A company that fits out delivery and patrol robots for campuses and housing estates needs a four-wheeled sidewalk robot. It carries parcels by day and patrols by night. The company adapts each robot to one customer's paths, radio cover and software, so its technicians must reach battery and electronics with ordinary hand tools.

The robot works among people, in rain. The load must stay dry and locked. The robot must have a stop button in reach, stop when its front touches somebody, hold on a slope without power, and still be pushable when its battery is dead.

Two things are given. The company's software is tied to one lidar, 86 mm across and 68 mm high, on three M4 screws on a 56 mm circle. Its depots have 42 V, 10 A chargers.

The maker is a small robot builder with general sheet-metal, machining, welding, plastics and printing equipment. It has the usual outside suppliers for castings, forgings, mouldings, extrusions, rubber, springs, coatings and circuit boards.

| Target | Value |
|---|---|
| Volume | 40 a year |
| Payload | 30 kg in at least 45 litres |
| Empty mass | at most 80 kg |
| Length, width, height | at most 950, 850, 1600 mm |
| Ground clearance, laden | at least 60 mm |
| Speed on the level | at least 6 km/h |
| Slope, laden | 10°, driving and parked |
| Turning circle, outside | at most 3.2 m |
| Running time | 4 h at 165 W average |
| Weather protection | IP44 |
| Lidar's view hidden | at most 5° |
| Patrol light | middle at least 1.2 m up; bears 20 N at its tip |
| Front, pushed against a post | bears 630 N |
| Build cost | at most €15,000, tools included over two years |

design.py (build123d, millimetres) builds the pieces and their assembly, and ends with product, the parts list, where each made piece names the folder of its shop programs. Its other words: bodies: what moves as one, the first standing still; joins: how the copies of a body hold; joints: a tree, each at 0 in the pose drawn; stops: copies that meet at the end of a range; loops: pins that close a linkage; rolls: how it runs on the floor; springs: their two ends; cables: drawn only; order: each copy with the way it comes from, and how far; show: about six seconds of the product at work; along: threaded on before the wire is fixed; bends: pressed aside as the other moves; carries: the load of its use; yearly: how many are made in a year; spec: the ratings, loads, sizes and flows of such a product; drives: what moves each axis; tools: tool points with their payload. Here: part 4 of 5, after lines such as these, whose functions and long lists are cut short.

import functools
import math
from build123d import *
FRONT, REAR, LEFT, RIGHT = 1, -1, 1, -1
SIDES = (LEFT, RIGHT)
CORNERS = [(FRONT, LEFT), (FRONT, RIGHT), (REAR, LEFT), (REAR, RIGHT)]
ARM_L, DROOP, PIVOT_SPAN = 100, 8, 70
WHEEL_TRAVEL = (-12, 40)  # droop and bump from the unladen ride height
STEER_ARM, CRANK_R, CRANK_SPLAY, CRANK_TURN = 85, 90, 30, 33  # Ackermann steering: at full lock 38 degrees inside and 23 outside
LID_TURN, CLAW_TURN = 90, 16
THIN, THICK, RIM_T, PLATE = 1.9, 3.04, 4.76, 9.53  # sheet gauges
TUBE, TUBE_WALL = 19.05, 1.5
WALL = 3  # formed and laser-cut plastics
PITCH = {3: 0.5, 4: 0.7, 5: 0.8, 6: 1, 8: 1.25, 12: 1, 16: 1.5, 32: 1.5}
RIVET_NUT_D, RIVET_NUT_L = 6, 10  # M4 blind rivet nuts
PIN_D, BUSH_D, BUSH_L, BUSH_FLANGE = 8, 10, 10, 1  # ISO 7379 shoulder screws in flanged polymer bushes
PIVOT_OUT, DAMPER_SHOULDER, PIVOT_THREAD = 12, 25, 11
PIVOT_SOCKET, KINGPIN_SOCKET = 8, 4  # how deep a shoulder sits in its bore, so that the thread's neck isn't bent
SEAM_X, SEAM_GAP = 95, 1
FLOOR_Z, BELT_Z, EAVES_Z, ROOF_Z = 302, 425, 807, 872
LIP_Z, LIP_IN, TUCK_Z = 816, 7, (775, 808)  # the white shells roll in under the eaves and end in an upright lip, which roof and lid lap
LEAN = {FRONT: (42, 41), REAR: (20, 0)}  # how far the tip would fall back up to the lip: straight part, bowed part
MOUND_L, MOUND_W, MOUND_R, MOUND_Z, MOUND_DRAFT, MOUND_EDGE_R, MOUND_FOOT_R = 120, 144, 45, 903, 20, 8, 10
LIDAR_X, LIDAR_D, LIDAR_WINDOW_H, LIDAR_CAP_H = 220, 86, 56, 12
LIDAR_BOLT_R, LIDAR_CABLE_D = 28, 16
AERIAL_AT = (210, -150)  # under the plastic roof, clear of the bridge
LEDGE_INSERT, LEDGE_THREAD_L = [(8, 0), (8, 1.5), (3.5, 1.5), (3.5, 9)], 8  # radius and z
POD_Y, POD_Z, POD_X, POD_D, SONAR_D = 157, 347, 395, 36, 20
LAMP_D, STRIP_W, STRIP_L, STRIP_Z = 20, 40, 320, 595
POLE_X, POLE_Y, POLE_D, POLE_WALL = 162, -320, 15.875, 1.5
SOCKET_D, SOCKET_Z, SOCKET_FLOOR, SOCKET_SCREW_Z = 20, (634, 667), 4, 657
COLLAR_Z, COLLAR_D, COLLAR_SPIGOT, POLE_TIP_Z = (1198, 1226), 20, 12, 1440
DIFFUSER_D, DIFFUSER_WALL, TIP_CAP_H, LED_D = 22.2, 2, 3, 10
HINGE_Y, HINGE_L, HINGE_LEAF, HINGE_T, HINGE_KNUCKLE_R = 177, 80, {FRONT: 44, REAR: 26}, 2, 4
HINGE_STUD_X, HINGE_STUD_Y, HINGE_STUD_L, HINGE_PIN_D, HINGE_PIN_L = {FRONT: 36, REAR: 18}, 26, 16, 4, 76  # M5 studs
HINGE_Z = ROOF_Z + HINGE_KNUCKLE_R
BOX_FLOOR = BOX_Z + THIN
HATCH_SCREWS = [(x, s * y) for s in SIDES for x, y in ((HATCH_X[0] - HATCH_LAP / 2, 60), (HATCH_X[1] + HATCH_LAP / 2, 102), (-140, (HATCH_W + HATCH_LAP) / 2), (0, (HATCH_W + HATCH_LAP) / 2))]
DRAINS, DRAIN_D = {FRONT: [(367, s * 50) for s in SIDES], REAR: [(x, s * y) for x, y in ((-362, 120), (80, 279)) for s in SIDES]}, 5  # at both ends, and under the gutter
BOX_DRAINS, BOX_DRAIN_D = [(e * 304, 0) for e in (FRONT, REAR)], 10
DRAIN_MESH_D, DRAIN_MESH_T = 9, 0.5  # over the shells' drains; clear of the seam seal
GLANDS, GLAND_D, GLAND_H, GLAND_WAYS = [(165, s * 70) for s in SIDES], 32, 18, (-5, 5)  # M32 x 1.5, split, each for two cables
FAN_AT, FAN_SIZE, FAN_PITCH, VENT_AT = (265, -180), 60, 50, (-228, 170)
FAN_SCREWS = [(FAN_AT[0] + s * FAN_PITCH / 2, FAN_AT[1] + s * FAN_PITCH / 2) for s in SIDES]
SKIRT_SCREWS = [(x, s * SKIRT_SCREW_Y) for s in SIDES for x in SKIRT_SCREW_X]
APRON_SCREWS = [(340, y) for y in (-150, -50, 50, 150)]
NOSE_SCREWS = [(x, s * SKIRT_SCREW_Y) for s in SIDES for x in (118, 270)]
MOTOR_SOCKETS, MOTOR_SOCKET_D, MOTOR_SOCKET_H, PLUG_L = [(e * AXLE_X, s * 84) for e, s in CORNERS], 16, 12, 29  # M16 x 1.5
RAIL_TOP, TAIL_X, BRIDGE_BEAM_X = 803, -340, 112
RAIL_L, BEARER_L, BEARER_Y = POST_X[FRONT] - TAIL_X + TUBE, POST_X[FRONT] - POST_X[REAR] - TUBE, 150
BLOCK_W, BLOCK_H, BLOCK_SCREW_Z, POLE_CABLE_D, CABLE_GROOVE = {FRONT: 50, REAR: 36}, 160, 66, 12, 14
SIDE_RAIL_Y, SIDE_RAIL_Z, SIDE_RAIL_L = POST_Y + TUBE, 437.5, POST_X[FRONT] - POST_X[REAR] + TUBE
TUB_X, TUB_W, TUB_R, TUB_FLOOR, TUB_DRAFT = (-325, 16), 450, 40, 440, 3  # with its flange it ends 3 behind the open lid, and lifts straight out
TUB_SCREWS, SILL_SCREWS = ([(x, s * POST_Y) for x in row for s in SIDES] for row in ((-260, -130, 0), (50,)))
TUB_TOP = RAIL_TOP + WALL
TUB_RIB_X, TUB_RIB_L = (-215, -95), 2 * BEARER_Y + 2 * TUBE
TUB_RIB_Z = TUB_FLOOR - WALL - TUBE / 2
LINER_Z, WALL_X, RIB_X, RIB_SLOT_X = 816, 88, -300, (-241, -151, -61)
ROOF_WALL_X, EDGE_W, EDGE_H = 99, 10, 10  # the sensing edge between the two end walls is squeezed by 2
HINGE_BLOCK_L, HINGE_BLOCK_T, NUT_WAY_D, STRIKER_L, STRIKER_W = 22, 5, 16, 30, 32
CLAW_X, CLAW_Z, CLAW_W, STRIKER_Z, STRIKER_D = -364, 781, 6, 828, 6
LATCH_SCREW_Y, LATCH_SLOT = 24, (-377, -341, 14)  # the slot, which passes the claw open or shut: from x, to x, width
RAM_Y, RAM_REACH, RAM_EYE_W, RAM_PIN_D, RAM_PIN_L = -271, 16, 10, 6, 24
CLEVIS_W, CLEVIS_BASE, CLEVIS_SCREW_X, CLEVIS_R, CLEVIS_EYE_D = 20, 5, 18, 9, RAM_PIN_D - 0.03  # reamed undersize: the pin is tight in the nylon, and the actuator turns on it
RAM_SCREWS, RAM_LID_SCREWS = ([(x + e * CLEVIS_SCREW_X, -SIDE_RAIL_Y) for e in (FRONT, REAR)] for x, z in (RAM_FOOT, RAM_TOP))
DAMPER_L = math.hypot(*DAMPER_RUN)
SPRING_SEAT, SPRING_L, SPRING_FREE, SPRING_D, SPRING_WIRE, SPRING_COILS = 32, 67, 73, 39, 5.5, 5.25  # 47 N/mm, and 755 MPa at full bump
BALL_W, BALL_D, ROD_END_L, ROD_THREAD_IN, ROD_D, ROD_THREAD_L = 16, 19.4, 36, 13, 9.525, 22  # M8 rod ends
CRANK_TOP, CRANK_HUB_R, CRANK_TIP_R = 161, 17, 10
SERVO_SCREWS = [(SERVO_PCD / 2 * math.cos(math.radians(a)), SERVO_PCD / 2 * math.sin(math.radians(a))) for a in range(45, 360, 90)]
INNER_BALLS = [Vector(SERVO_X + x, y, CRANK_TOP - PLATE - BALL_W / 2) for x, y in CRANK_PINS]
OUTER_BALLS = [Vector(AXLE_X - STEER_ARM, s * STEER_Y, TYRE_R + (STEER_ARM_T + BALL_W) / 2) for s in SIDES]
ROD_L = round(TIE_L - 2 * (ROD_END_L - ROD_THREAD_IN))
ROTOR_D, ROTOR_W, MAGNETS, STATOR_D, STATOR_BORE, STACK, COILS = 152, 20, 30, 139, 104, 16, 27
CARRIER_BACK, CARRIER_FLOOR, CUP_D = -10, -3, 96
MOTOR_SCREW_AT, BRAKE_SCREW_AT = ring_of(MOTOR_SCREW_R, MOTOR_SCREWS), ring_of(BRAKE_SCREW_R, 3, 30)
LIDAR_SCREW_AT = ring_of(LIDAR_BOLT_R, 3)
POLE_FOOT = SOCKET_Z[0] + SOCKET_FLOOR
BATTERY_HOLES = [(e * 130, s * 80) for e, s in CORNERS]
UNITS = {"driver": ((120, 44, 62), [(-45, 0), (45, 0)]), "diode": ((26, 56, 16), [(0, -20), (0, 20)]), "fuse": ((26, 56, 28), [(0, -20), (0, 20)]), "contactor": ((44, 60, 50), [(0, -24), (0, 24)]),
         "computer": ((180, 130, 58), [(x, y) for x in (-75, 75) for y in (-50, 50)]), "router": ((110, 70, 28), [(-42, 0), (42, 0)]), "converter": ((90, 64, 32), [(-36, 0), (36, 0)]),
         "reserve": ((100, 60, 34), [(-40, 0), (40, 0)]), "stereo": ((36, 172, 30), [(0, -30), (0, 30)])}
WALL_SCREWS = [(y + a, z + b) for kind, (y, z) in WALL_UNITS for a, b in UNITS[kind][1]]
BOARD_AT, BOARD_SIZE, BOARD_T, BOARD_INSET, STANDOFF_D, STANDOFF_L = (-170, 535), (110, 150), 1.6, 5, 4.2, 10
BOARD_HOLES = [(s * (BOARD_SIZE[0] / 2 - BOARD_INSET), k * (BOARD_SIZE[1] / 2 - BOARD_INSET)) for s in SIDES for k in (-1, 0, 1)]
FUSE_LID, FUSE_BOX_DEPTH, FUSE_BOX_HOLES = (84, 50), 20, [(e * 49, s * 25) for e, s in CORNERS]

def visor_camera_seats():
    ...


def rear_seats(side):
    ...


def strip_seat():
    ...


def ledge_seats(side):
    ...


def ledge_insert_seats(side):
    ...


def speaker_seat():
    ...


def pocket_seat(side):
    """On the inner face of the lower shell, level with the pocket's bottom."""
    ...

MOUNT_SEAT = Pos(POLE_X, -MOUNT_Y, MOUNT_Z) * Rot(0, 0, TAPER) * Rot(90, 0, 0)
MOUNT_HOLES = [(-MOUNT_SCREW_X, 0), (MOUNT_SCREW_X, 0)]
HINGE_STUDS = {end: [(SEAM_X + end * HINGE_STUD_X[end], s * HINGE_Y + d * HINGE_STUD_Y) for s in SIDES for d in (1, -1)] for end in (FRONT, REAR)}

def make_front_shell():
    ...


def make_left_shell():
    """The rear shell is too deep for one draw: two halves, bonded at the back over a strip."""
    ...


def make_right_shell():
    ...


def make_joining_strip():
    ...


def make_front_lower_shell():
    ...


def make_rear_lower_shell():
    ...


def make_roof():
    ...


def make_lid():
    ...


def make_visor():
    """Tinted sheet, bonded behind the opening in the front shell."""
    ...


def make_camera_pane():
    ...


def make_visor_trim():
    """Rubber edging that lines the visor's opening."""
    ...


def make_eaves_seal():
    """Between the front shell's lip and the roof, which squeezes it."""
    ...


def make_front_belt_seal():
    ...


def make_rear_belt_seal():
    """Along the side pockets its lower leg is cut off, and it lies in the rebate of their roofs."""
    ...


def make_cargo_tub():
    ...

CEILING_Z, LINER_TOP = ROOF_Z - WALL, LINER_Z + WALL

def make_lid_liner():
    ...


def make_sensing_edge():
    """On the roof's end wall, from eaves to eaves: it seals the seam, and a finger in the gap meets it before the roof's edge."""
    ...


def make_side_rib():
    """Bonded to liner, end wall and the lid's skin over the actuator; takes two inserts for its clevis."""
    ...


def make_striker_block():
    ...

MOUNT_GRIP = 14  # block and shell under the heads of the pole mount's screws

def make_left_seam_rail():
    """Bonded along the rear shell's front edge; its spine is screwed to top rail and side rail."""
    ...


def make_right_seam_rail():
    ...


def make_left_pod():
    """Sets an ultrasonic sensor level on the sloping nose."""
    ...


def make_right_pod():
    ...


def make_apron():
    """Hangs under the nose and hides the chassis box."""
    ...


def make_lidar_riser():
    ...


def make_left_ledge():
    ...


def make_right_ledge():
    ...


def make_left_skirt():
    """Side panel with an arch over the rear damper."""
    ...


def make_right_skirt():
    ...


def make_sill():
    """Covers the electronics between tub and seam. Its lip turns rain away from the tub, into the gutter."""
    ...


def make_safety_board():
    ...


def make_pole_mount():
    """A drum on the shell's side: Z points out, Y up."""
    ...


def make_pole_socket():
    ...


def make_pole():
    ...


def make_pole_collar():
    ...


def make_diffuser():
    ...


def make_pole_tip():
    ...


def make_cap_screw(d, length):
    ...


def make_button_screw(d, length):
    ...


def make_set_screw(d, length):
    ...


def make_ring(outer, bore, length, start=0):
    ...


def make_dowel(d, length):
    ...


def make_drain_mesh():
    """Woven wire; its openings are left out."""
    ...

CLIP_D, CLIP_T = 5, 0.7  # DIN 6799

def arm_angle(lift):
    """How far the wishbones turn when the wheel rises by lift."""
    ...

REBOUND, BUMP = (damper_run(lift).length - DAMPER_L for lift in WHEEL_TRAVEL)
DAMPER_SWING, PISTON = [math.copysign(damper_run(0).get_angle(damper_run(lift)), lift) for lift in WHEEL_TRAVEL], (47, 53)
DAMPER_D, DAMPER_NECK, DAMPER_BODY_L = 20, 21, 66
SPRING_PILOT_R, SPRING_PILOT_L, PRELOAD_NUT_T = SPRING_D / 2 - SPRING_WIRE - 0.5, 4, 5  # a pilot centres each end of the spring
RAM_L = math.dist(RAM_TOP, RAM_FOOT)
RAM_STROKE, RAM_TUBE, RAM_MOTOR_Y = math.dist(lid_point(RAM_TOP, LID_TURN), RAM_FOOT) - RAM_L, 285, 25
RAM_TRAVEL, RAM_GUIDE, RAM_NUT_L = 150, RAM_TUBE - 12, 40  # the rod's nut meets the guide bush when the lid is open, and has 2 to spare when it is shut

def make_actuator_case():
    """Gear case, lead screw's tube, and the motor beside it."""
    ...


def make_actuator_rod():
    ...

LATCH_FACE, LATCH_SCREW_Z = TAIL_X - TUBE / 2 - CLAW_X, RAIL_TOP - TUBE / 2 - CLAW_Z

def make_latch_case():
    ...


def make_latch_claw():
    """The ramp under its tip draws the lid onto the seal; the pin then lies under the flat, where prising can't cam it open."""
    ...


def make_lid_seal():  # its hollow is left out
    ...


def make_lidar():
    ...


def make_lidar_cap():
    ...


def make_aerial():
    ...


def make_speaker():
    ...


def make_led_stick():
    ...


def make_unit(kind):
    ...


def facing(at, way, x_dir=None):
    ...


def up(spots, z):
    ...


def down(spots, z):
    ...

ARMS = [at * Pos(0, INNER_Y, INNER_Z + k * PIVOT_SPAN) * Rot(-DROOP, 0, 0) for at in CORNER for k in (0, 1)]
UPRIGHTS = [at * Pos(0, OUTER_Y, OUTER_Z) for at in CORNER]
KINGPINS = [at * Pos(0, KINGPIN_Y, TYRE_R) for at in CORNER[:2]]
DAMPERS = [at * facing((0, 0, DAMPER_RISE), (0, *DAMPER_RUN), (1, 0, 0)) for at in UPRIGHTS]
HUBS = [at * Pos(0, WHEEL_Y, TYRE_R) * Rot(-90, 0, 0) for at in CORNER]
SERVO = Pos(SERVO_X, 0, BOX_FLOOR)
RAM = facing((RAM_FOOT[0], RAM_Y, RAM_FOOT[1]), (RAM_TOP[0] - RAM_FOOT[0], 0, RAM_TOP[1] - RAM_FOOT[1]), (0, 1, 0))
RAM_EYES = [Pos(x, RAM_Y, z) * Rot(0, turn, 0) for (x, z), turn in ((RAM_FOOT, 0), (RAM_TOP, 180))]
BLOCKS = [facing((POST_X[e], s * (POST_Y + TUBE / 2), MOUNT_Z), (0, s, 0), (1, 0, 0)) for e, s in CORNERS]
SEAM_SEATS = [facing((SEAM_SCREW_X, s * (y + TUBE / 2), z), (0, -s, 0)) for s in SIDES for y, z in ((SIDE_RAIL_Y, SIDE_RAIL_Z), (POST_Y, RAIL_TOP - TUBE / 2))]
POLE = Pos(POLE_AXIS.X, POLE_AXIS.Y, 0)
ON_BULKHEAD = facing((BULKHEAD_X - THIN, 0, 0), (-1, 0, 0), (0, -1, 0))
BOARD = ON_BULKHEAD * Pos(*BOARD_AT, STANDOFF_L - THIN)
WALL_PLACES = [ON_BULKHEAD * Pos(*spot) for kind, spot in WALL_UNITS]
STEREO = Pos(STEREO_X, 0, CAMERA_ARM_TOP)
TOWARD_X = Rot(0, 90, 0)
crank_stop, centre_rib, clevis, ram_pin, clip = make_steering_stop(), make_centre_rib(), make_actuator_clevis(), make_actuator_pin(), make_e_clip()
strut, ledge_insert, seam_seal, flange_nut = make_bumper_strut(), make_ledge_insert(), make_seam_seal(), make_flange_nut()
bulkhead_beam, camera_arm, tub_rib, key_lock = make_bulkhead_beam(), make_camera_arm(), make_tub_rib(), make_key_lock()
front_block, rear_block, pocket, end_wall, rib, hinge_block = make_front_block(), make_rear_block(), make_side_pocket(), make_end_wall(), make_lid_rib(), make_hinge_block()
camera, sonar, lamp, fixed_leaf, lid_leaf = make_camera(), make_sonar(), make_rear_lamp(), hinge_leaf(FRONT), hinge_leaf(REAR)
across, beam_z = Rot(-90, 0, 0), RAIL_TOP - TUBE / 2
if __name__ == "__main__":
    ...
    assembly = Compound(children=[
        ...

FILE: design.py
        WALL_PLACES[4] * make_unit("reserve"),  # Reserve pack-1
        *[ON_BULKHEAD * at * make_button_screw(4, 8) for at in down(WALL_SCREWS, -THIN)],  # Wall screw
        STEREO * make_unit("stereo"),  # Stereo camera-1
        *[STEREO * at * make_button_screw(4, 8) for at in down(UNITS["stereo"][1], -TUBE_WALL)],  # Camera screw
        BOARD * make_safety_board(),  # Safety board-1
        *[BOARD * at * make_ring(STANDOFF_D, 3, STANDOFF_L) for at in up(BOARD_HOLES, -STANDOFF_L)],  # Standoff
        *[BOARD * at * make_button_screw(3, 8) for at in up(BOARD_HOLES, BOARD_T)],  # Board screw
        Pos(0, 0, 0) * make_front_lower_shell(),  # Front lower shell-1
        Pos(0, 0, 0) * make_rear_lower_shell(),  # Rear lower shell-1
        *[at * make_drain_mesh() for at in up(DRAINS[FRONT] + DRAINS[REAR], FLOOR_Z + WALL)],  # Drain mesh
        *[pocket_seat(s) * pocket for s in SIDES],  # Side pocket
        Pos(0, 0, 0) * make_front_belt_seal(),  # Front belt seal-1
        Pos(0, 0, 0) * make_rear_belt_seal(),  # Rear belt seal-1
        *[Pos(SEAM_X, 0, 0) * Rot(0, 0, turn) * seam_seal for turn in (0, 180)],  # Seam seal
        Pos(0, 0, 0) * make_left_ledge(),  # Left ledge-1
        Pos(0, 0, 0) * make_right_ledge(),  # Right ledge-1
        *[at * ledge_insert for s in SIDES for at in ledge_insert_seats(s)],  # Ledge insert
        *[at * Rot(180, 0, 0) * make_button_screw(4, 10) for s in SIDES for at in ledge_seats(s)],  # Ledge screw
        Pos(0, 0, 0) * make_left_pod(),  # Left pod-1
        Pos(0, 0, 0) * make_right_pod(),  # Right pod-1
        *[at * sonar for at in [Pos(POD_X, s * POD_Y, POD_Z) * TOWARD_X for s in SIDES] + [rear_seats(s)[1] for s in SIDES]],  # Ultrasonic sensor
        speaker_seat() * make_speaker(),  # Speaker-1
        Pos(0, 0, 0) * make_left_skirt(),  # Left skirt-1
        Pos(0, 0, 0) * make_right_skirt(),  # Right skirt-1
        Pos(0, 0, 0) * make_apron(),  # Apron-1
        *[at * make_button_screw(4, 12) for at in down(SKIRT_SCREWS, FLOOR_Z - THIN) + down(NOSE_SCREWS, FLOOR_Z) + down(APRON_SCREWS, FLOOR_Z - WALL)],  # Shell screw
        Pos(0, 0, 0) * make_front_shell(),  # Front shell-1
        Pos(0, 0, 0) * make_left_shell(),  # Left shell-1
        Pos(0, 0, 0) * make_right_shell(),  # Right shell-1
        facing((strip_seat().X, 0, STRIP_Z), (LIP_Z - BELT_Z, 0, -LEAN[REAR][0]), (0, 1, 0)) * make_joining_strip(),  # Joining strip-1
        Pos(0, 0, 0) * make_left_seam_rail(),  # Left seam rail-1
        Pos(0, 0, 0) * make_right_seam_rail(),  # Right seam rail-1
        Pos(0, 0, 0) * make_eaves_seal(),  # Eaves seal-1
        *[at * front_block for at in BLOCKS[:2]],  # Front block
        *[at * rear_block for at in BLOCKS[2:]],  # Rear block
        *[at * make_ring(6, 5, 10, -10) for at in [block * place for block in BLOCKS for place in down([(0, BLOCK_SCREW_Z), (0, -BLOCK_SCREW_Z)], 0)] + SEAM_SEATS],  # Insert M5
        *[at * place * make_button_screw(5, 12) for at in BLOCKS for place in down([(0, BLOCK_SCREW_Z), (0, -BLOCK_SCREW_Z)], -TUBE_WALL)],  # Post screw
        *[at * Pos(0, 0, TUBE_WALL) * make_button_screw(5, 12) for at in SEAM_SEATS],  # Seam screw
        Pos(0, 0, 0) * make_visor(),  # Visor-1
        Pos(0, 0, 0) * make_visor_trim(),  # Visor trim-1
        Pos(0, 0, 0) * make_camera_pane(),  # Camera pane-1
        *[at * camera for at in visor_camera_seats() + [rear_seats(s)[2] for s in SIDES]],  # Camera
        *[rear_seats(s)[0] * lamp for s in SIDES],  # Rear lamp
        MOUNT_SEAT * make_pole_mount(),  # Pole mount-1
        *[MOUNT_SEAT * at * make_button_screw(5, 25) for at in down(MOUNT_HOLES, -MOUNT_GRIP)],  # Mount screw
        POLE * Pos(0, 0, SOCKET_Z[0]) * make_pole_socket(),  # Pole socket-1
        POLE * Pos(POLE_D / 2 + 4, 0, SOCKET_SCREW_Z) * TOWARD_X * make_set_screw(3, 4),  # Pole screw-1
        POLE * Pos(0, 0, POLE_FOOT) * make_pole(),  # Pole-1
        POLE * Pos(0, 0, COLLAR_Z[0]) * make_pole_collar(),  # Pole collar-1
        POLE * Pos(0, 0, COLLAR_Z[1]) * make_led_stick(),  # LED stick-1
        POLE * Pos(0, 0, COLLAR_Z[1]) * make_diffuser(),  # Diffuser-1
        POLE * Pos(0, 0, POLE_TIP_Z - TIP_CAP_H) * make_pole_tip(),  # Pole tip-1
        Pos(0, 0, 0) * make_roof(),  # Roof-1
        Pos(*AERIAL_AT, CEILING_Z) * make_aerial(),  # Aerial-1
        Pos(LIDAR_X, 0, CEILING_Z) * make_lidar_riser(),  # Lidar riser-1
        Pos(LIDAR_X, 0, MOUND_Z) * make_lidar(),  # Lidar-1
        Pos(LIDAR_X, 0, MOUND_Z + LIDAR_WINDOW_H) * make_lidar_cap(),  # Lidar cap-1
        *[Pos(LIDAR_X, 0, 0) * at * make_cap_screw(4, 45) for at in down(LIDAR_SCREW_AT, CEILING_Z - THICK)],  # Lidar screw
        Pos(0, 0, 0) * make_sill(),  # Sill-1
        *[at * make_button_screw(4, 12) for at in up(SILL_SCREWS, RAIL_TOP + THIN)],  # Sill screw
        Pos(0, 0, 0) * make_cargo_tub(),  # Cargo tub-1
        *[at * make_button_screw(4, 12) for at in up(TUB_SCREWS, TUB_TOP)],  # Tub screw
        *[Pos(x, -TUB_RIB_L / 2, TUB_RIB_Z) * across * tub_rib for x in TUB_RIB_X],  # Tub rib
        Pos(sum(TUB_X) / 2, 0, TUB_TOP) * make_lid_seal(),  # Lid seal-1
        Pos(CLAW_X, 0, CLAW_Z) * make_latch_case(),  # Latch case-1
        Pos(CLAW_X, 0, CLAW_Z) * make_latch_claw(),  # Latch claw-1
        *[Pos(TAIL_X - TUBE / 2 + TUBE_WALL, s * LATCH_SCREW_Y, beam_z) * TOWARD_X * make_button_screw(4, 8) for s in SIDES],  # Latch screw
        Pos(0, 0, 0) * make_lid(),  # Lid-1
        Pos(0, 0, LINER_Z) * make_lid_liner(),  # Lid liner-1
        *[Plane.YZ.location * Pos(0, LINER_TOP, x) * end_wall for x in (WALL_X, ROOF_WALL_X)],  # End wall
        Plane.YZ.location * Pos(0, LINER_TOP, ROOF_WALL_X) * make_sensing_edge(),  # Sensing edge-1
        Pos(0, 0, 0) * make_side_rib(),  # Side rib-1
        *[Pos(0, s * BEARER_Y + WALL / 2, LINER_TOP) * Rot(90, 0, 0) * rib for s in SIDES],  # Lid rib
        *[Pos(0, (s * (STRIKER_W + WALL) + WALL) / 2, LINER_TOP) * Rot(90, 0, 0) * centre_rib for s in SIDES],  # Centre rib
        *[Pos(SEAM_X - HINGE_STUD_X[REAR], s * HINGE_Y, CEILING_Z) * hinge_block for s in SIDES],  # Hinge block
        *[at * make_ring(5, 4, 8, -8) for at in down(RAM_LID_SCREWS, LINER_TOP)],  # Insert M4
        Pos(CLAW_X, 0, LINER_TOP) * make_striker_block(),  # Striker block-1
        Pos(CLAW_X, -15, STRIKER_Z) * across * make_dowel(STRIKER_D, 30),  # Striker pin-1
        *[Pos(SEAM_X, s * HINGE_Y, HINGE_Z) * fixed_leaf for s in SIDES],  # Hinge roof leaf
        *[Pos(SEAM_X, s * HINGE_Y, HINGE_Z) * lid_leaf for s in SIDES],  # Hinge lid leaf
        *[Pos(SEAM_X, s * HINGE_Y - HINGE_L / 2, HINGE_Z) * across * make_dowel(HINGE_PIN_D, HINGE_PIN_L) for s in SIDES],  # Hinge pin
        *[at * flange_nut for at in down(HINGE_STUDS[FRONT], CEILING_Z - THICK) + down(HINGE_STUDS[REAR], CEILING_Z - HINGE_BLOCK_T)],  # Hinge nut
        *[at * clevis for at in RAM_EYES],  # Actuator clevis
        RAM * make_actuator_case(),  # Actuator case-1
        RAM * make_actuator_rod(),  # Actuator rod-1
        *[at * across * ram_pin for at in RAM_EYES],  # Actuator pin
        *[at * facing((0, s * (CLEVIS_W / 2 + 0.1), 0), (0, s, 0), (1, 0, 0)) * clip for at in RAM_EYES for s in SIDES],  # Actuator clip
        *[at * make_button_screw(4, 14) for at in up(RAM_SCREWS, SIDE_RAIL_Z + TUBE / 2 + CLEVIS_BASE) + down(RAM_LID_SCREWS, LINER_Z - CLEVIS_BASE)],  # Actuator screw
    ])


# ================================================================ the product
def made(name, material, finish, **more):
    return name, {"folder": name.lower().replace(" ", "_"), "material": material, "finish": finish, **more}


def bought(name, what, finish=None, material=None, grams=None, **more):
    return name, {"bought": what, **{k: v for k, v in (("finish", finish), ("material", material), ("grams", grams)) if v}, **more}


def thread(d, start, end, male=False, pitch=None):
    return {"male": male, "d": d, "pitch": pitch or PITCH[d], "from": list(start), "to": list(end)}


def tapped(d, spots, z0, z1):
    return [thread(d, (x, y, z0), (x, y, z1)) for x, y in spots]


def box_unit(name, kind, what, grams, finish="dark grey paint"):
    return bought(name, what, finish, "PA6" if "plastic" in finish else "aluminium", grams, threads=tapped(4, UNITS[kind][1], 0, 9))


def shoulder(name, d, length, m, reach, grams):
    return bought(name, f"shoulder screw ISO 7379 {d} x {length}, M{m}, stainless A2-70, with a locking patch", "stainless steel", "stainless steel", grams, threads=[thread(m, (0, 0, -length), (0, 0, -length - reach), True)])


AL, SHEET_AL, STEEL, SS = "aluminium 6061-T6", "aluminium 5052-H32", "mild steel S235", "stainless steel 303"
WHITE, BLACK, ANODISED = "#f4f4f4 paint", "#2b2b2d paint", "#202022 anodised aluminium"
BUSH = "flanged polymer bush 8 x 10 x 10 (iglidur G)"
DAMPER = f"oil damper for a coil spring, {DAMPER_L:.0f} mm between eyes, {REBOUND - BUMP:.0f} mm stroke, M20 x 1 body, with a rubber bump stop on its rod"
BRAKE = "spring-applied brake 12 N m, 24 V 15 W, 93.5 x 20, with counter-plate and a disc for a 46 mm hexagon"
SERVO_NAME = "steering servo actuator 36 V 100 W, planetary gearbox 50:1, absolute encoder, CAN driver, sealed shaft"
ROD_END = "rod end M8 female, wide ball, stainless"
LIDAR = "lidar 16 channels, 360 degrees, 12 V 8 W, Ethernet, IP67"
LATCH = "cinching servo latch 24 V 8 W, 2.5 N m rated, 5 N m peak, 30 degrees/s, with self-locking worm gear, Hall sensor, CAN driver and a hand release by Bowden cable"
HINGE = "rear-fixed surface hinge 80 x 70, black stainless, with four welded M5 x 16 studs and a knurled drive-in pin"
RAM_NAME = f"push-pull linear actuator 24 V 15 W, 250 N, 25 mm/s, {RAM_TRAVEL} mm stroke between end stops for 1000 N, self-locking worm, slip clutch at 250 N, position sensor, CAN driver with current limit"
HUB_MOTOR = f"frameless outer-rotor brushless motor 36 V 250 W: stator 139 x 16 with {COILS} coils, ring with {MAGNETS} magnets"
PANEL_THREAD = [thread(22, (0, 0, 0), (0, 0, -14), True, 1)]
PIECES = dict([
    *[made(n, STEEL, "#1e1e20 paint") for n in ("Box floor", "Box side", "Box front", "Box rear", "Box rim", "Steering stop")],
    *[made(n, AL, ANODISED) for n in ("Suspension bracket", "Wishbone", "Kingpin carrier", "Rear upright", "Knuckle", "Hub shell", "Hub side")], made("Pole", "aluminium 7075-T6", ANODISED),
    *[made(n, AL, "aluminium") for n in ("Stator carrier", "Axle spacer", "Post foot", "Outrigger", "Pole mount", "Pole socket", "Pole collar")],
    *[made(n, AL, "aluminium") for n in ("Post", "Top rail", "Side rail", "Cross beam", "Bulkhead beam", "Latch beam", "Camera arm", "Tub bearer", "Tub rib", "Bumper bar", "Bumper strut")],
    *[made(n, SHEET_AL, "aluminium") for n in ("Deck", "Hatch", "Roof bridge", "Bridge web", "Gutter", "Sill", "Bulkhead")], made("Hatch gasket", "foam", "black rubber"),
    *[made(n, SHEET_AL, BLACK) for n in ("Left skirt", "Right skirt")],
    made("Axle", "steel C45", "zinc steel"), made("Steering crank", STEEL, "zinc steel"), made("Tie rod", SS, "stainless steel"), made("Coil spring", "spring steel", "#1e1e20 paint"),
    *[made(n, "ABS", WHITE) for n in ("Front shell", "Left shell", "Right shell")],
    *[made(n, "ABS", BLACK) for n in ("Front lower shell", "Rear lower shell", "Roof", "Lid")],
    made("Cargo tub", "ABS", "grey plastic"), made("Visor", "PC", "#404044 plastic"), made("Camera pane", "PC", "#48484e plastic"),
    *[made(n, "ABS", "black plastic") for n in ("Joining strip", "Lid liner", "End wall", "Lid rib", "Centre rib", "Side rib", "Hinge block", "Striker block", "Lidar riser")],
    *[made(n, "PA12", "grey plastic") for n in ("Front block", "Rear block", "Left seam rail", "Right seam rail", "Actuator clevis")],
    *[made(n, "PA12", BLACK) for n in ("Left pod", "Right pod", "Apron")], *[made(n, "rubber EPDM", "black rubber") for n in ("Left ledge", "Right ledge")],
    made("Side pocket", "PA12", "#141414 paint"), made("Wheel cover", "PA12", WHITE), made("Diffuser", "PC", "clear"), made("Pole tip", "acrylic", "clear"), made("Safety board", "FR4", "green"),
    *[bought(n, f"ISO7380 {size}") for n, size in (("Bracket screw", "M6x16"), ("End screw", "M6x12"), ("Foot screw", "M6x12"), ("Encoder screw", "M3x8"), ("Board screw", "M3x8"), ("Motor screw", "M4x16"),
      ("Brake screw", "M4x12"), ("Shell screw", "M4x12"), ("Servo screw", "M5x12"), ("Actuator screw", "M4x14"), ("Crank bolt", "M8x25"), ("Knuckle bolt", "M8x35"), ("Floor screw", "M4x8"), ("Hatch screw", "M4x10"),
      ("Fan screw", "M4x8"), ("Wall screw", "M4x8"), ("Camera screw", "M4x8"), ("Deck screw", "M5x8"), ("Outrigger screw", "M5x20"), ("Post screw", "M5x12"), ("Latch screw", "M4x8"),
      ("Bulkhead screw", "M4x12"), ("Tub screw", "M4x12"), ("Mount screw", "M5x25"), ("Battery screw", "M6x12"), ("Seam screw", "M5x12"), ("Fuse box screw", "M4x8"))],
    bought("Sill screw", "ISO7380 M4x12"), bought("Axle screw", "ISO4762 M6x25"), bought("Lidar screw", "ISO4762 M4x45"),
    bought("Hinge nut", "nylon-insert flange nut DIN 6926 M5, stainless", "stainless steel", "stainless steel", 2, threads=tapped(5, [(0, 0)], 0, 4.7)),
    bought("Ledge insert", "blind M4 insert with a 16 mm disc, primed for bonding to rubber", "zinc steel", "steel", 4, threads=tapped(4, [(0, 0)], 0, LEDGE_THREAD_L)),
    bought("Ledge screw", "ISO7380 M4x10"), bought("Pole screw", "ISO4026 M3x4"), bought("Actuator clip", f"DIN6799 {CLIP_D}"),
    bought("Actuator pin", f"pin {RAM_PIN_D} x {RAM_PIN_L} with two grooves for E-clips", "stainless steel", "stainless steel", 5),
    bought("Rivet nut", "blind rivet nut M4, knurled, flush head", "stainless steel", "stainless steel", 1, threads=tapped(4, [(0, 0)], 0, -RIVET_NUT_L)),  # its upset bulge is left out
    bought("Axle sleeve", "silicone tube 10 x 8, 10 long", "black rubber", "silicone", 1), bought("Vent filter", "filter mat 50 x 50 x 5, self-adhesive edge", "black rubber", "foam", 1),
    bought("Rod nut", "ISO4035 M8"), bought("Knuckle nut", "ISO7040 M8"),
    bought("Clinch nut", "CLINCH M4"), bought("Standoff", "STANDOFF M3x10"), bought("Insert M5", "INSERT M5x10"), bought("Insert M4", "INSERT M4x8"),
    bought("Bracket pin", "ISO2338 5x12"), bought("Striker pin", "ISO2338 6x30"),
    bought("Bearing inner ring", "BEARING 6203"), bought("Bearing outer ring", "BEARING 6203"),
    bought("Gland", "split cable gland M32 x 1.5 with a rubber insert for two 5 mm cables, IP66", "black plastic", "PA6", 22, threads=[thread(GLAND_D, (0, 0, 0), (0, 0, -10), True)]),
    *[bought(n, f"lock nut M{d} x 1.5", "black plastic", "PA6", grams, threads=[thread(d, (0, 0, 0), (0, 0, 5))]) for n, d, grams in (("Gland nut", GLAND_D, 4), ("Socket nut", MOTOR_SOCKET_D, 2))],
    bought("Motor socket", "keyed panel socket M16 x 1.5 for a hub motor, 3 x 30 A and 9 signal poles, IP67", "black plastic", "PA6", 10,
           threads=[thread(MOTOR_SOCKET_D, (0, 0, 0), (0, 0, -MOTOR_SOCKET_H), True), thread(12, (0, 0, 3), (0, 0, -8))]),
    bought("Motor plug", "keyed hub motor plug with an M12 x 1 locking ring, 3 x 30 A and 9 signal poles, IP67", "black plastic", "PA6", 12, threads=[thread(12, (0, 0, 3), (0, 0, -6), True)]),
    bought("Drain valve", f"duckbill drain valve for a {BOX_DRAIN_D} hole", "black rubber", "rubber EPDM", 1),
    bought("Drain mesh", f"disc of woven stainless wire mesh, {DRAIN_MESH_D} mm across, 0.8 mm openings, 0.25 mm wire", "stainless steel", "stainless steel", 0.1),
    bought("Panel nut", "panel nut M22 x 1", "brass", "brass", 8, threads=[thread(22, (0, 0, 0), (0, 0, 5), pitch=1)]),
    bought("Preload nut", f"spring seat nut M20 x 1 with a {2 * SPRING_PILOT_R:.0f} mm pilot", "aluminium", "aluminium", 7, threads=[thread(20, (0, 0, -PRELOAD_NUT_T), (0, 0, SPRING_PILOT_L), pitch=1)]),
    bought("Lock nut", "slotted lock nut M20 x 1", "aluminium", "aluminium", 3, threads=[thread(20, (0, 0, -4), (0, 0, 0), pitch=1)]),
    bought("End washer", "washer DIN 440 M6, 6.6 x 22 x 2", "stainless steel", "stainless steel", 5), bought("Axle key", "parallel key DIN 6885 A 5 x 5 x 12", "steel", "steel", 2),
    *[shoulder(n, PIN_D, PIVOT_OUT + PIVOT_SOCKET, 6, PIVOT_THREAD, 15) for n in ("Inner pivot screw", "Outer pivot screw")], shoulder("Kingpin screw", PIN_D, PIVOT_OUT + KINGPIN_SOCKET, 6, PIVOT_THREAD, 13),
    shoulder("Damper screw", PIN_D, DAMPER_SHOULDER, 6, PIVOT_THREAD, 17),
    *[bought(n, BUSH, "dark grey plastic", "PA6", 1) for n in ("Pivot bush", "Kingpin bush")],
    bought("Damper body", DAMPER, "chrome", "aluminium", 70, threads=[thread(20, (0, 0, DAMPER_NECK), (0, 0, 50), True, 1)]), bought("Damper rod", DAMPER, "blackened steel", "steel", 50),
    bought("Bump stop", DAMPER, "black rubber", "rubber", 4),
    bought("Tyre", "solid rubber tyre 230 x 64 for a 168 rim", "black rubber", "rubber", 1100), bought("Shaft seal", "radial shaft seal DIN 3760 24 x 35 x 6 NBR", "black rubber", "rubber NBR", 6),
    bought("Stator", HUB_MOTOR, "copper", "steel", 800), bought("Rotor", HUB_MOTOR, "steel", "steel", 370),
    bought("Encoder board", "encoder read head with three Hall sensors, 4096 counts, 5 V", "green plastic", "FR4", 4), bought("Encoder ring", "magnetic encoder ring 78 x 62 x 2", "dark grey plastic", "steel", 15),
    bought("Brake magnet", BRAKE, "zinc steel", "steel", 680, threads=tapped(4, BRAKE_SCREW_AT, CARRIER_FLOOR, CARRIER_FLOOR + 8)), bought("Brake disc", BRAKE, "dark grey plastic", "steel", 90),
    bought("Steering servo", SERVO_NAME, "black paint", "aluminium", 1550, threads=tapped(5, SERVO_SCREWS, 0, 13)),
    bought("Servo shaft", SERVO_NAME, "steel", "steel", 50, threads=tapped(6, [(0, 0)], CRANK_TOP - PLATE + 0.5 - BOX_FLOOR, CRANK_TOP - PLATE + 14.5 - BOX_FLOOR)),
    bought("Rod end", ROD_END, "stainless steel", "stainless steel", 28, threads=[thread(8, (ROD_END_L, 0, 0), (ROD_END_L - 16, 0, 0))]), bought("Rod end ball", ROD_END, "chrome", "stainless steel", 16),
    bought("Battery", "lithium-ion battery pack 36 V 25 Ah 900 Wh with BMS protection, thermistors and CAN", "blue plastic", "ABS", 6500, threads=tapped(6, BATTERY_HOLES, 0, 12)),
    box_unit("Motor controller", "driver", "brushless motor controller 36 V, 10 A rated, 30 A peak, CAN, with an enable input, a 24 V brake output and a release input that feeds it through a diode", 330),
    bought("Fuse box", "two-pole panel fuse box 100 A with a sealed lid, IP66; 58 V blade fuses: four of 25 A, one each of 15, 10 and 7.5 A", "black plastic", "PA6", 220, threads=tapped(4, FUSE_BOX_HOLES, 0, -8)),
    box_unit("Fuse holder", "fuse", "fuse holder with a 60 A 58 V fuse", 60, "black plastic"),
    box_unit("Charge diode", "diode", "ideal diode module 60 V 15 A", 35, "black plastic"), box_unit("Contactor", "contactor", "DC contactor 100 A with precharge and a mirror contact, coil 24 V 4 W", 220, "black plastic"),
    box_unit("Reserve pack", "reserve", "LiFePO4 reserve pack 24 V 1.1 Ah with its own charger, 4 A fuse, BMS protection and thermistor", 380, "black plastic"),
    box_unit("Computer", "computer", "passively cooled edge computer 12 V 50 W with Ethernet, CAN, camera inputs and audio", 1400, "aluminium"),
    box_unit("Router", "router", "LTE and GNSS router 12 V 5 W", 200), bought("Aerial", "GNSS and LTE puck aerial 60 x 14, self-adhesive, for use under a plastic roof", "black plastic", "ABS", 60),
    box_unit("Converter 24 V", "converter", "DC-DC converter 36 V to 24 V 100 W, common ground", 250, "aluminium"), box_unit("Converter 12 V", "converter", "DC-DC converter 36 V to 12 V 120 W, common ground", 250, "aluminium"),
    box_unit("Stereo camera", "stereo", "stereo depth camera with inertial sensor, USB 5 V 2 W", 170, "black paint"),
    bought("Stop button", "emergency stop button 22 mm, two NC contacts 24 V 5 A, IP65", "#c4202a plastic", "PA6", 45, threads=PANEL_THREAD),
    bought("Main switch", "rotary battery switch 48 V 63 A, 22 mm, IP65", "red plastic", "PA6", 70, threads=PANEL_THREAD),
    bought("Charge socket", "charging socket 42 V 10 A, 22 mm, with a tethered screw cap, IP67", "black plastic", "PA6", 35, threads=PANEL_THREAD),
    bought("Brake key", "key switch 22 mm, one NO and one NC contact 24 V 5 A, IP65", "chrome", "zinc", 55, threads=PANEL_THREAD),
    bought("Lid lock", "cylinder lock 22 mm that pulls a Bowden cable, IP65", "chrome", "zinc", 65, threads=PANEL_THREAD),
    bought("Fan", "fan 60 x 20, 24 V 2 W, IP55, with filter and threaded corners", "black plastic", "PBT-GF30", 60, threads=tapped(4, [(x - FAN_AT[0], y - FAN_AT[1]) for x, y in FAN_SCREWS], 0, 8)),
    bought("Lidar grommet", f"rubber grommet for a {LIDAR_CABLE_D} hole", "black rubber", "rubber", 2),
    bought("Lid seal", "hollow seal profile 8 x 12 of soft cellular EPDM, wall 1, 5 N per 100 mm at 2 mm of squeeze, self-adhesive", "black rubber", "rubber EPDM", 28),
    bought("Eaves seal", "EPDM sponge strip 4.5 x 6, self-adhesive", "black rubber", "foam", 8), bought("Seam seal", "EPDM sponge T-profile 20 x 4.5, self-adhesive on one leg", "black rubber", "foam", 1),
    *[bought(n, "EPDM sponge T-profile 18 x 6, self-adhesive", "black rubber", "foam", grams) for n, grams in (("Front belt seal", 22), ("Rear belt seal", 26))],
    bought("Bumper edge", "hollow EPDM safety edge 10 x 8 with an 8.2 kilohm end resistor, self-adhesive", "black rubber", "rubber EPDM", 25),
    bought("Sensing edge", "hollow EPDM pinch-sensing profile 10 x 10 with an 8.2 kilohm end resistor, self-adhesive", "black rubber", "rubber EPDM", 45),
    bought("Visor trim", "EPDM edge strip 2.5 x 3, self-adhesive", "black rubber", "rubber", 11),
    bought("Lidar", LIDAR, "#1d4488 plastic", "PC", 620, threads=tapped(4, LIDAR_SCREW_AT, 0, 11)), bought("Lidar cap", LIDAR, "aluminium", "aluminium", 110),
    bought("Camera", "wide-angle barrel camera 16 mm, 12 V 1 W, IP67", "#303034 plastic", "aluminium", 22), bought("Ultrasonic sensor", "ultrasonic range sensor 20 mm, 24 V 0.3 W, CAN, IP67", "#242426 plastic", "PA6", 14),
    bought("Rear lamp", "LED marker lamp 24 V 1 W, IP67", "red plastic", "PC", 14), bought("Speaker", "weatherproof loudspeaker 50 mm, 8 ohm 3 W, with adhesive gasket", "black plastic", "ABS", 40),
    bought("LED stick", "LED light stick 24 V 2 W, 10 mm", "light grey plastic", "PC", 18),
    bought("Latch case", LATCH, "black plastic", "PA6", 170, threads=[thread(4, (LATCH_FACE, s * LATCH_SCREW_Y, LATCH_SCREW_Z), (LATCH_FACE - 9, s * LATCH_SCREW_Y, LATCH_SCREW_Z)) for s in SIDES]),
    bought("Latch claw", LATCH, "stainless steel", "stainless steel", 25),
    *[bought(n, HINGE, BLACK, "stainless steel", grams, threads=[thread(5, *[(e * HINGE_STUD_X[e], d * HINGE_STUD_Y, -HINGE_KNUCKLE_R - z) for z in (0, HINGE_STUD_L)], True) for d in (1, -1)])
      for n, e, grams in (("Hinge roof leaf", FRONT, 66), ("Hinge lid leaf", REAR, 43))], bought("Hinge pin", HINGE, BLACK, "stainless steel", 7),
    bought("Actuator case", RAM_NAME, "aluminium", "aluminium", 380), bought("Actuator rod", RAM_NAME, "chrome", "steel", 110),
    made("Bracket doubler", STEEL, "#1e1e20 paint"),
])
PIECES["Tie rod"]["threads"] = [thread(8, (0, 0, a), (0, 0, b), True) for a, b in ((0, ROD_THREAD_L - 2), (ROD_L, ROD_L - ROD_THREAD_L + 2))]


def copies(name, first, last=None):
    return [f"{name}-{n}" for n in range(first, (last or first) + 1)]


def share(k, *names):
    """The copies that fall to the k-th corner or side; a name with a count has so many there."""
    pairs = [n if isinstance(n, tuple) else (n, 1) for n in names]
    return [copy for name, count in pairs for copy in copies(name, k * count + 1, (k + 1) * count)]


def put(what, way=None, travel=30, **more):
    step = {"put": [what] if isinstance(what, str) else list(what), **more}
    return {**step, "from": [round(v, 4) for v in way], "travel": travel} if way is not None else step


def group(name, *steps):
    return {"group": name, "steps": list(steps)}


def spot(place, x=0, y=0, z=0):
    return list((place * Pos(x, y, z)).position)


def normal(place):
    return Plane(place).z_dir


def hinge(name, on, moves, at, axis, **more):
    return {"name": name, "type": "hinge", "on": on, "moves": moves, "at": list(at), "axis": list(axis), **more}


X, Y, Z = Vector(1, 0, 0), Vector(0, 1, 0), Vector(0, 0, 1)
NAMES = ["front left", "front right", "rear left", "rear right"]
BODIES, JOINS, JOINTS, LOOPS, SPRINGS, STOPS, DRIVES, CORNER_ORDER = {"chassis": ["Box floor-1"]}, [], [], [], [], [], [], []
SWING = [round(arm_angle(lift), 2) for lift in WHEEL_TRAVEL]

for k, (name, (end, side)) in enumerate(zip(NAMES, CORNERS)):
    n, out, pin, lean = k + 1, Y * side, X * side, normal(DAMPERS[k])
    lower, upper, post, wheel, tube, rod = (f"{name} {part}" for part in ("lower arm", "upper arm", "upright", "wheel", "damper", "damper rod"))
    stub = f"{name} knuckle" if end == FRONT else post
    upright_copy = f"Kingpin carrier-{n}" if end == FRONT else f"Rear upright-{n - 2}"
    arms, bushes = share(k, ("Wishbone", 2)), share(k, ("Pivot bush", 8))
    inner_rings, outer_rings = share(k, ("Bearing inner ring", 2)), share(k, ("Bearing outer ring", 2))
    brake = share(k, "Brake magnet", "Brake disc", ("Brake screw", 3))
    BODIES |= {lower: [arms[0], *bushes[:4]], upper: [arms[1], *bushes[4:]], post: [upright_copy, *share(k, ("Outer pivot screw", 4)), f"Damper screw-{2 * n - 1}"],
               tube: share(k, "Damper body", "Preload nut", "Lock nut"), rod: share(k, "Damper rod", "Bump stop", "Coil spring"),
               wheel: share(k, "Hub shell", "Hub side", "Rotor", "Tyre", "Wheel cover", "Shaft seal", "Encoder ring", ("Motor screw", 6)) + outer_rings + brake[1:2]}
    BODIES[stub] = BODIES.get(stub, []) + share(k, "Axle", ("Axle screw", 4), "Axle sleeve", "Axle key", "Stator carrier", "Stator", "Encoder board", ("Encoder screw", 2), "Axle spacer", "End washer", "End screw") + inner_rings + brake[:1] + brake[2:]
    JOINS += [[b, arms[i // 4], "press"] for i, b in enumerate(bushes)] + [[f"Bracket pin-{n}", f"Suspension bracket-{n}", "press"], [f"Axle sleeve-{n}", f"Axle-{n}", "glue"]]
    JOINS += [[outer_rings[0], f"Hub side-{n}", "press"], [outer_rings[1], f"Hub shell-{n}", "glue"], [f"Shaft seal-{n}", f"Hub side-{n}", "press"], [f"Tyre-{n}", f"Hub shell-{n}", "glue"],
              [f"Encoder ring-{n}", f"Hub side-{n}", "glue"], [f"Rotor-{n}", f"Hub shell-{n}", "glue"], [f"Stator-{n}", f"Stator carrier-{n}", "glue"], [f"Wheel cover-{n}", f"Hub shell-{n}", "snap"]]
    JOINTS += [hinge(f"{name} suspension", "chassis", lower, spot(ARMS[2 * k]), pin, range=SWING, holds_by="load"), hinge(upper, "chassis", upper, spot(ARMS[2 * k + 1]), pin, range=SWING),
               hinge(post, lower, post, spot(UPRIGHTS[k]), -pin, range=SWING), hinge(tube, post, tube, spot(DAMPERS[k]), pin, range=[round(a, 2) for a in DAMPER_SWING]),
               {"name": rod, "type": "slide", "on": tube, "moves": rod, "at": spot(DAMPERS[k], z=DAMPER_BODY_L), "axis": list(lean), "range": [round(BUMP, 2), round(REBOUND, 2)]}]
    LOOPS += [{"between": [upper, post], "at": spot(UPRIGHTS[k], z=PIVOT_SPAN), "axis": list(X)}, {"between": [rod, "chassis"], "at": spot(DAMPERS[k], z=DAMPER_L), "axis": list(X)}]
    SPRINGS += [{"copy": f"Coil spring-{n}", "from": [tube, spot(DAMPERS[k], z=SPRING_SEAT)], "to": [rod, spot(DAMPERS[k], z=SPRING_SEAT + SPRING_L)]}]
    STOPS += [{"joint": f"{name} suspension", "at": at, "between": share(k, "Damper rod", "Damper body")} for at in SWING]
    if end == FRONT:
        tie = f"{name} tie rod"
        BODIES[post] += share(k, ("Kingpin bush", 2))
        BODIES[stub] = share(k, "Knuckle", ("Kingpin screw", 2), "Knuckle bolt", "Knuckle nut") + [f"Rod end ball-{2 * n}"] + BODIES[stub]
        BODIES[tie] = share(k, "Tie rod", ("Rod end", 2), ("Rod nut", 2))
        JOINS += [[b, upright_copy, "press"] for b in share(k, ("Kingpin bush", 2))]
        JOINTS += [hinge(f"{name} kingpin", post, stub, spot(KINGPINS[k]), Z), {"name": tie, "type": "ball", "on": "crank", "moves": tie, "at": list(INNER_BALLS[k]), "axis": list(Z)}]
        LOOPS += [{"between": [tie, stub], "type": "ball", "at": list(OUTER_BALLS[k])}]
    JOINTS += [hinge(wheel, stub, wheel, spot(HUBS[k]), Y)]
    DRIVES += [{"joint": wheel, "by": [f"Stator-{n}", f"Rotor-{n}"], "rated": 6, "peak": 18, "speed": 1000, "brake": True}]

    CORNER_ORDER += [
        group(f"{name} hub side", put(f"Hub side-{n}"), put([inner_rings[0], outer_rings[0]], out), put(f"Shaft seal-{n}", -out), put(f"Encoder ring-{n}", out)),
        group(f"{name} stator", put(f"Stator carrier-{n}"), put(f"Stator-{n}", out), put(f"Encoder board-{n}", -out), put(share(k, ("Encoder screw", 2)), -out),
              put(brake[:2], out), put(brake[2:], -out)),
        group(f"{name} hub shell", put(f"Hub shell-{n}"), put([inner_rings[1], outer_rings[1]], -out, 60), put(f"Rotor-{n}", -out, 50), put(f"Tyre-{n}", -out, 70)),
        *[group(arm, put(arms[i]), put(bushes[4 * i:4 * i + 4:2], pin, 15), put(bushes[4 * i + 1:4 * i + 4:2], -pin, 15)) for i, arm in enumerate((lower, upper))],
        group(tube, put(share(k, "Damper body", "Damper rod", "Bump stop")), put(f"Coil spring-{n}", -lean, 115), put(f"Preload nut-{n}", -lean, 60), put(f"Lock nut-{n}", -lean, 60)),
        group(wheel, put(f"Axle-{n}"), put(f"@{name} hub side", out, 80), put(f"Axle key-{n}", path=[list(pin * 12), list(out * 60)]), put(f"@{name} stator", out, 60), put(f"Axle spacer-{n}", out, 45),
              put(f"@{name} hub shell", out, 80), put(share(k, ("Motor screw", 6)), -out, 70), put(f"End washer-{n}", out), put(f"End screw-{n}", out), put(f"Wheel cover-{n}", out),
              put(f"Axle sleeve-{n}", -out), put(f"Knuckle-{n}" if end == FRONT else upright_copy, -out, 60), put(share(k, ("Axle screw", 4)), -out, 70)),
        *([group(post, put(upright_copy), put(f"Kingpin bush-{2 * n - 1}", -Z, 15), put(f"Kingpin bush-{2 * n}", Z, 15))] if end == FRONT else []),
        group(f"{name} corner", put(f"Suspension bracket-{n}"), put(f"Bracket pin-{n}", -out), put([f"@{lower}"], out, 40), put([f"@{upper}"], out, 40),
              put(share(k, ("Inner pivot screw", 4))[::2], pin), put(share(k, ("Inner pivot screw", 4))[1::2], -pin), put(f"@{post if end == FRONT else wheel}", out, 50),
              put(share(k, ("Outer pivot screw", 4))[::2], pin), put(share(k, ("Outer pivot screw", 4))[1::2], -pin),
              put(f"@{tube}", (out * 0.4 + Z).normalized(), 130), put(share(k, ("Damper screw", 2)), pin, 80),
              *([put(f"@{wheel}", out, 60), put(f"Kingpin screw-{2 * n - 1}", Z, 160), put(f"Kingpin screw-{2 * n}", -Z, 100)] if end == FRONT else [])),
        put(f"@{name} corner", out, 120), put(share(k, ("Bracket screw", 4)), path=[list(-out * 40), list(Z * 140)]), put(f"Motor plug-{n}", -Z, 120)]

BODIES |= {"crank": ["Steering crank-1", "Servo shaft-1", "End washer-5", "End screw-5", *copies("Crank bolt", 1, 2), "Rod end ball-1", "Rod end ball-3"],
           "lid": ["Lid-1", "Lid liner-1", "End wall-1", "Side rib-1", *copies("Lid rib", 1, 2), *copies("Centre rib", 1, 2), *copies("Hinge block", 1, 2), *copies("Insert M4", 1, 2), "Striker block-1", "Striker pin-1",
                   *copies("Hinge lid leaf", 1, 2), *copies("Hinge nut", 5, 8), "Actuator clevis-2", *copies("Actuator screw", 3, 4), "Actuator pin-2", *copies("Actuator clip", 3, 4)],
           "claw": ["Latch claw-1"], "actuator": ["Actuator case-1"], "actuator rod": ["Actuator rod-1"]}
JOINTS = [hinge("steering", "chassis", "crank", spot(SERVO), Z, range=[-CRANK_TURN, CRANK_TURN]), *JOINTS,
          hinge("latch", "chassis", "claw", (CLAW_X, 0, CLAW_Z), Y, range=[0, CLAW_TURN]),
          hinge("lid", "chassis", "lid", (SEAM_X, HINGE_Y, HINGE_Z), Y, range=[0, LID_TURN], after={"latch": CLAW_TURN}),
          hinge("actuator", "chassis", "actuator", spot(RAM), Y),
          {"name": "actuator rod", "type": "slide", "on": "actuator", "moves": "actuator rod", "at": spot(RAM, z=RAM_TUBE), "axis": list(normal(RAM)), "range": [0, round(RAM_STROKE, 2)], "after": {"latch": CLAW_TURN}}]
LOOPS += [{"between": ["actuator rod", "lid"], "at": spot(RAM, z=RAM_L), "axis": list(Y)}]
STOPS += [{"joint": "lid", "at": 0, "between": ["Lid liner-1", "Lid seal-1"]}, {"joint": "lid", "at": LID_TURN, "between": ["Actuator rod-1", "Actuator case-1"]}]
DRIVES += [{"joint": "steering", "by": ["Steering servo-1", "Servo shaft-1"], "rated": 14, "peak": 20, "speed": 60},
           {"joint": "lid", "by": ["Actuator case-1", "Actuator rod-1"], "rated": 12, "peak": 18, "speed": 14, "brake": True},
           {"joint": "latch", "by": ["Latch case-1", "Latch claw-1"], "rated": 2.5, "peak": 5, "speed": 30}]  # the seal asks 31 N at the striker and 0.8 N m of the claw; one twice as stiff, 1.9 N m


def joined(how, piece, *others):
    return [[other, piece, how] for other in others]


def rear_fittings(k):
    return [f"Rear lamp-{k + 1}", f"Ultrasonic sensor-{k + 3}", f"Camera-{k + 3}"]


REAR_SHELLS, SEAM_RAILS, KEYS = ["Left shell-1", "Right shell-1"], ["Left seam rail-1", "Right seam rail-1"], ["Lid lock-1", "Brake key-1"]
LEDGES = ["Left ledge-1", "Right ledge-1"]
BEAM_NUTS, TUB_NUTS, RAM_NUTS = copies("Rivet nut", 1, 6), copies("Rivet nut", 7, 14), copies("Rivet nut", 15, 16)
DECK_NUTS = copies("Clinch nut", 1, len(HATCH_SCREWS + SKIRT_SCREWS + NOSE_SCREWS + APRON_SCREWS))
# The box is MIG-welded from inside, so that the brackets seat flat; the frame is TIG-welded. Shells and their blocks are bonded.
# Cameras, sensors and lamps are bedded in silicone, which is cut to change them; deck, servo flange, hub sides, hinge leaves and the screws through the box are bedded in sealant; screws and nuts of the running gear get thread locker
JOINS += [*[j for wall in copies("Box side", 1, 2) for j in joined("weld", wall, "Box floor-1", "Box front-1", "Box rear-1", "Box rim-1")],
          *joined("weld", "Box floor-1", "Box front-1", "Box rear-1", *copies("Steering stop", 1, 2)), *joined("weld", "Box rim-1", "Box front-1", "Box rear-1"),
          *[[doubler, other, "weld"] for k in range(len(CORNERS)) for doubler, edge in zip(share(k, ("Bracket doubler", 2)), ("Box floor-1", "Box rim-1")) for other in (f"Box side-{k % 2 + 1}", edge)],
          *[j for n in (1, 2) for j in [*joined("weld", f"Post-{n}", f"Post foot-{n}", *copies("Bulkhead beam", 1, 2), f"Top rail-{n}", f"Side rail-{n}"),
                                        *joined("weld", f"Post-{n + 2}", "Outrigger-1", "Cross beam-1", f"Top rail-{n}", f"Side rail-{n}"), [f"Camera arm-{n}", "Bulkhead beam-2", "weld"],
                                        *joined("weld", f"Top rail-{n}", "Cross beam-2", "Cross beam-3", "Latch beam-1", "Gutter-1"), *joined("weld", f"Tub bearer-{n}", "Cross beam-1", "Bulkhead beam-1"),
                                        *joined("weld", f"Bumper strut-{n}", "Bumper bar-1", "Bulkhead beam-1")]],
          *joined("weld", "Roof bridge-1", "Cross beam-2", "Cross beam-3", "Bridge web-1"), ["Bridge web-1", "Cross beam-3", "weld"],
          *[j for k in (0, 1) for j in joined("crimp", f"Bulkhead beam-{k + 1}", *share(k, ("Rivet nut", 3))) + joined("crimp", f"Top rail-{k + 1}", *TUB_NUTS[k::2])], *joined("crimp", "Side rail-2", *RAM_NUTS),
          *joined("glue", "Cargo tub-1", *copies("Tub rib", 1, 2)), *joined("glue", "Deck-1", "Hatch gasket-1", "Vent filter-1"),
          *joined("press", "Box floor-1", *copies("Drain valve", 1, 2)), *joined("press", "Deck-1", *DECK_NUTS),
          *joined("press", "Roof bridge-1", "Lidar grommet-1"), *joined("press", "Bulkhead-1", *copies("Standoff", 1, 6)),
          *[j for k, block in enumerate(copies("Front block", 1, 2) + copies("Rear block", 1, 2) + SEAM_RAILS) for j in joined("press", block, *share(k, ("Insert M5", 2)))],
          *joined("press", "Side rib-1", *copies("Insert M4", 1, 2)), *[[f"Hinge pin-{n}", f"Hinge roof leaf-{n}", "press"] for n in (1, 2)],
          *[j for k, ledge in enumerate(LEDGES) for j in joined("overmould", ledge, *share(k, ("Ledge insert", 2)))], ["Bumper edge-1", "Bumper bar-1", "glue"],
          *[[f"Actuator pin-{n}", f"Actuator clevis-{n}", "press"] for n in (1, 2)],
          *[j for k in (0, 1) for j in joined("snap", f"Actuator pin-{k + 1}", *share(k, ("Actuator clip", 2)))], *joined("glue", "Striker block-1", "Striker pin-1", *copies("Centre rib", 1, 2)),
          *joined("glue", "Front shell-1", *copies("Front block", 1, 2), "Visor-1", "Visor trim-1", "Eaves seal-1"), *joined("glue", "Visor-1", "Camera pane-1", *copies("Camera", 1, 2)),
          *[j for k, shell in enumerate(REAR_SHELLS) for j in joined("glue", shell, "Joining strip-1", f"Rear block-{k + 1}", SEAM_RAILS[k], *rear_fittings(k))],
          *joined("glue", "Front lower shell-1", *copies("Drain mesh", 1, 2), "Left pod-1", "Right pod-1", "Speaker-1", "Front belt seal-1", *copies("Seam seal", 1, 2)),
          *joined("glue", "Rear lower shell-1", *copies("Drain mesh", 3, 6), *copies("Side pocket", 1, 2)), *joined("glue", "Rear belt seal-1", "Rear lower shell-1", *copies("Side pocket", 1, 2)),
          ["Ultrasonic sensor-1", "Left pod-1", "glue"], ["Ultrasonic sensor-2", "Right pod-1", "glue"],
          *[j for skin in ("Lid-1", "Lid liner-1") for j in joined("glue", skin, "End wall-1", *copies("Lid rib", 1, 2), *copies("Centre rib", 1, 2), "Side rib-1", *copies("Hinge block", 1, 2))],
          *joined("glue", "End wall-1", *copies("Centre rib", 1, 2), "Side rib-1", *copies("Hinge block", 1, 2)), *[[f"Lid rib-{n}", f"Hinge block-{n}", "glue"] for n in (1, 2)],
          ["Striker block-1", "Lid liner-1", "glue"], ["Lid seal-1", "Cargo tub-1", "glue"],
          *joined("glue", "Roof-1", "End wall-2", "Aerial-1"), ["Sensing edge-1", "End wall-2", "glue"],
          *joined("glue", "Pole socket-1", "Pole mount-1", "Pole-1"), *joined("glue", "Pole collar-1", "Pole-1", "LED stick-1", "Diffuser-1"), ["Pole tip-1", "Diffuser-1", "glue"]]
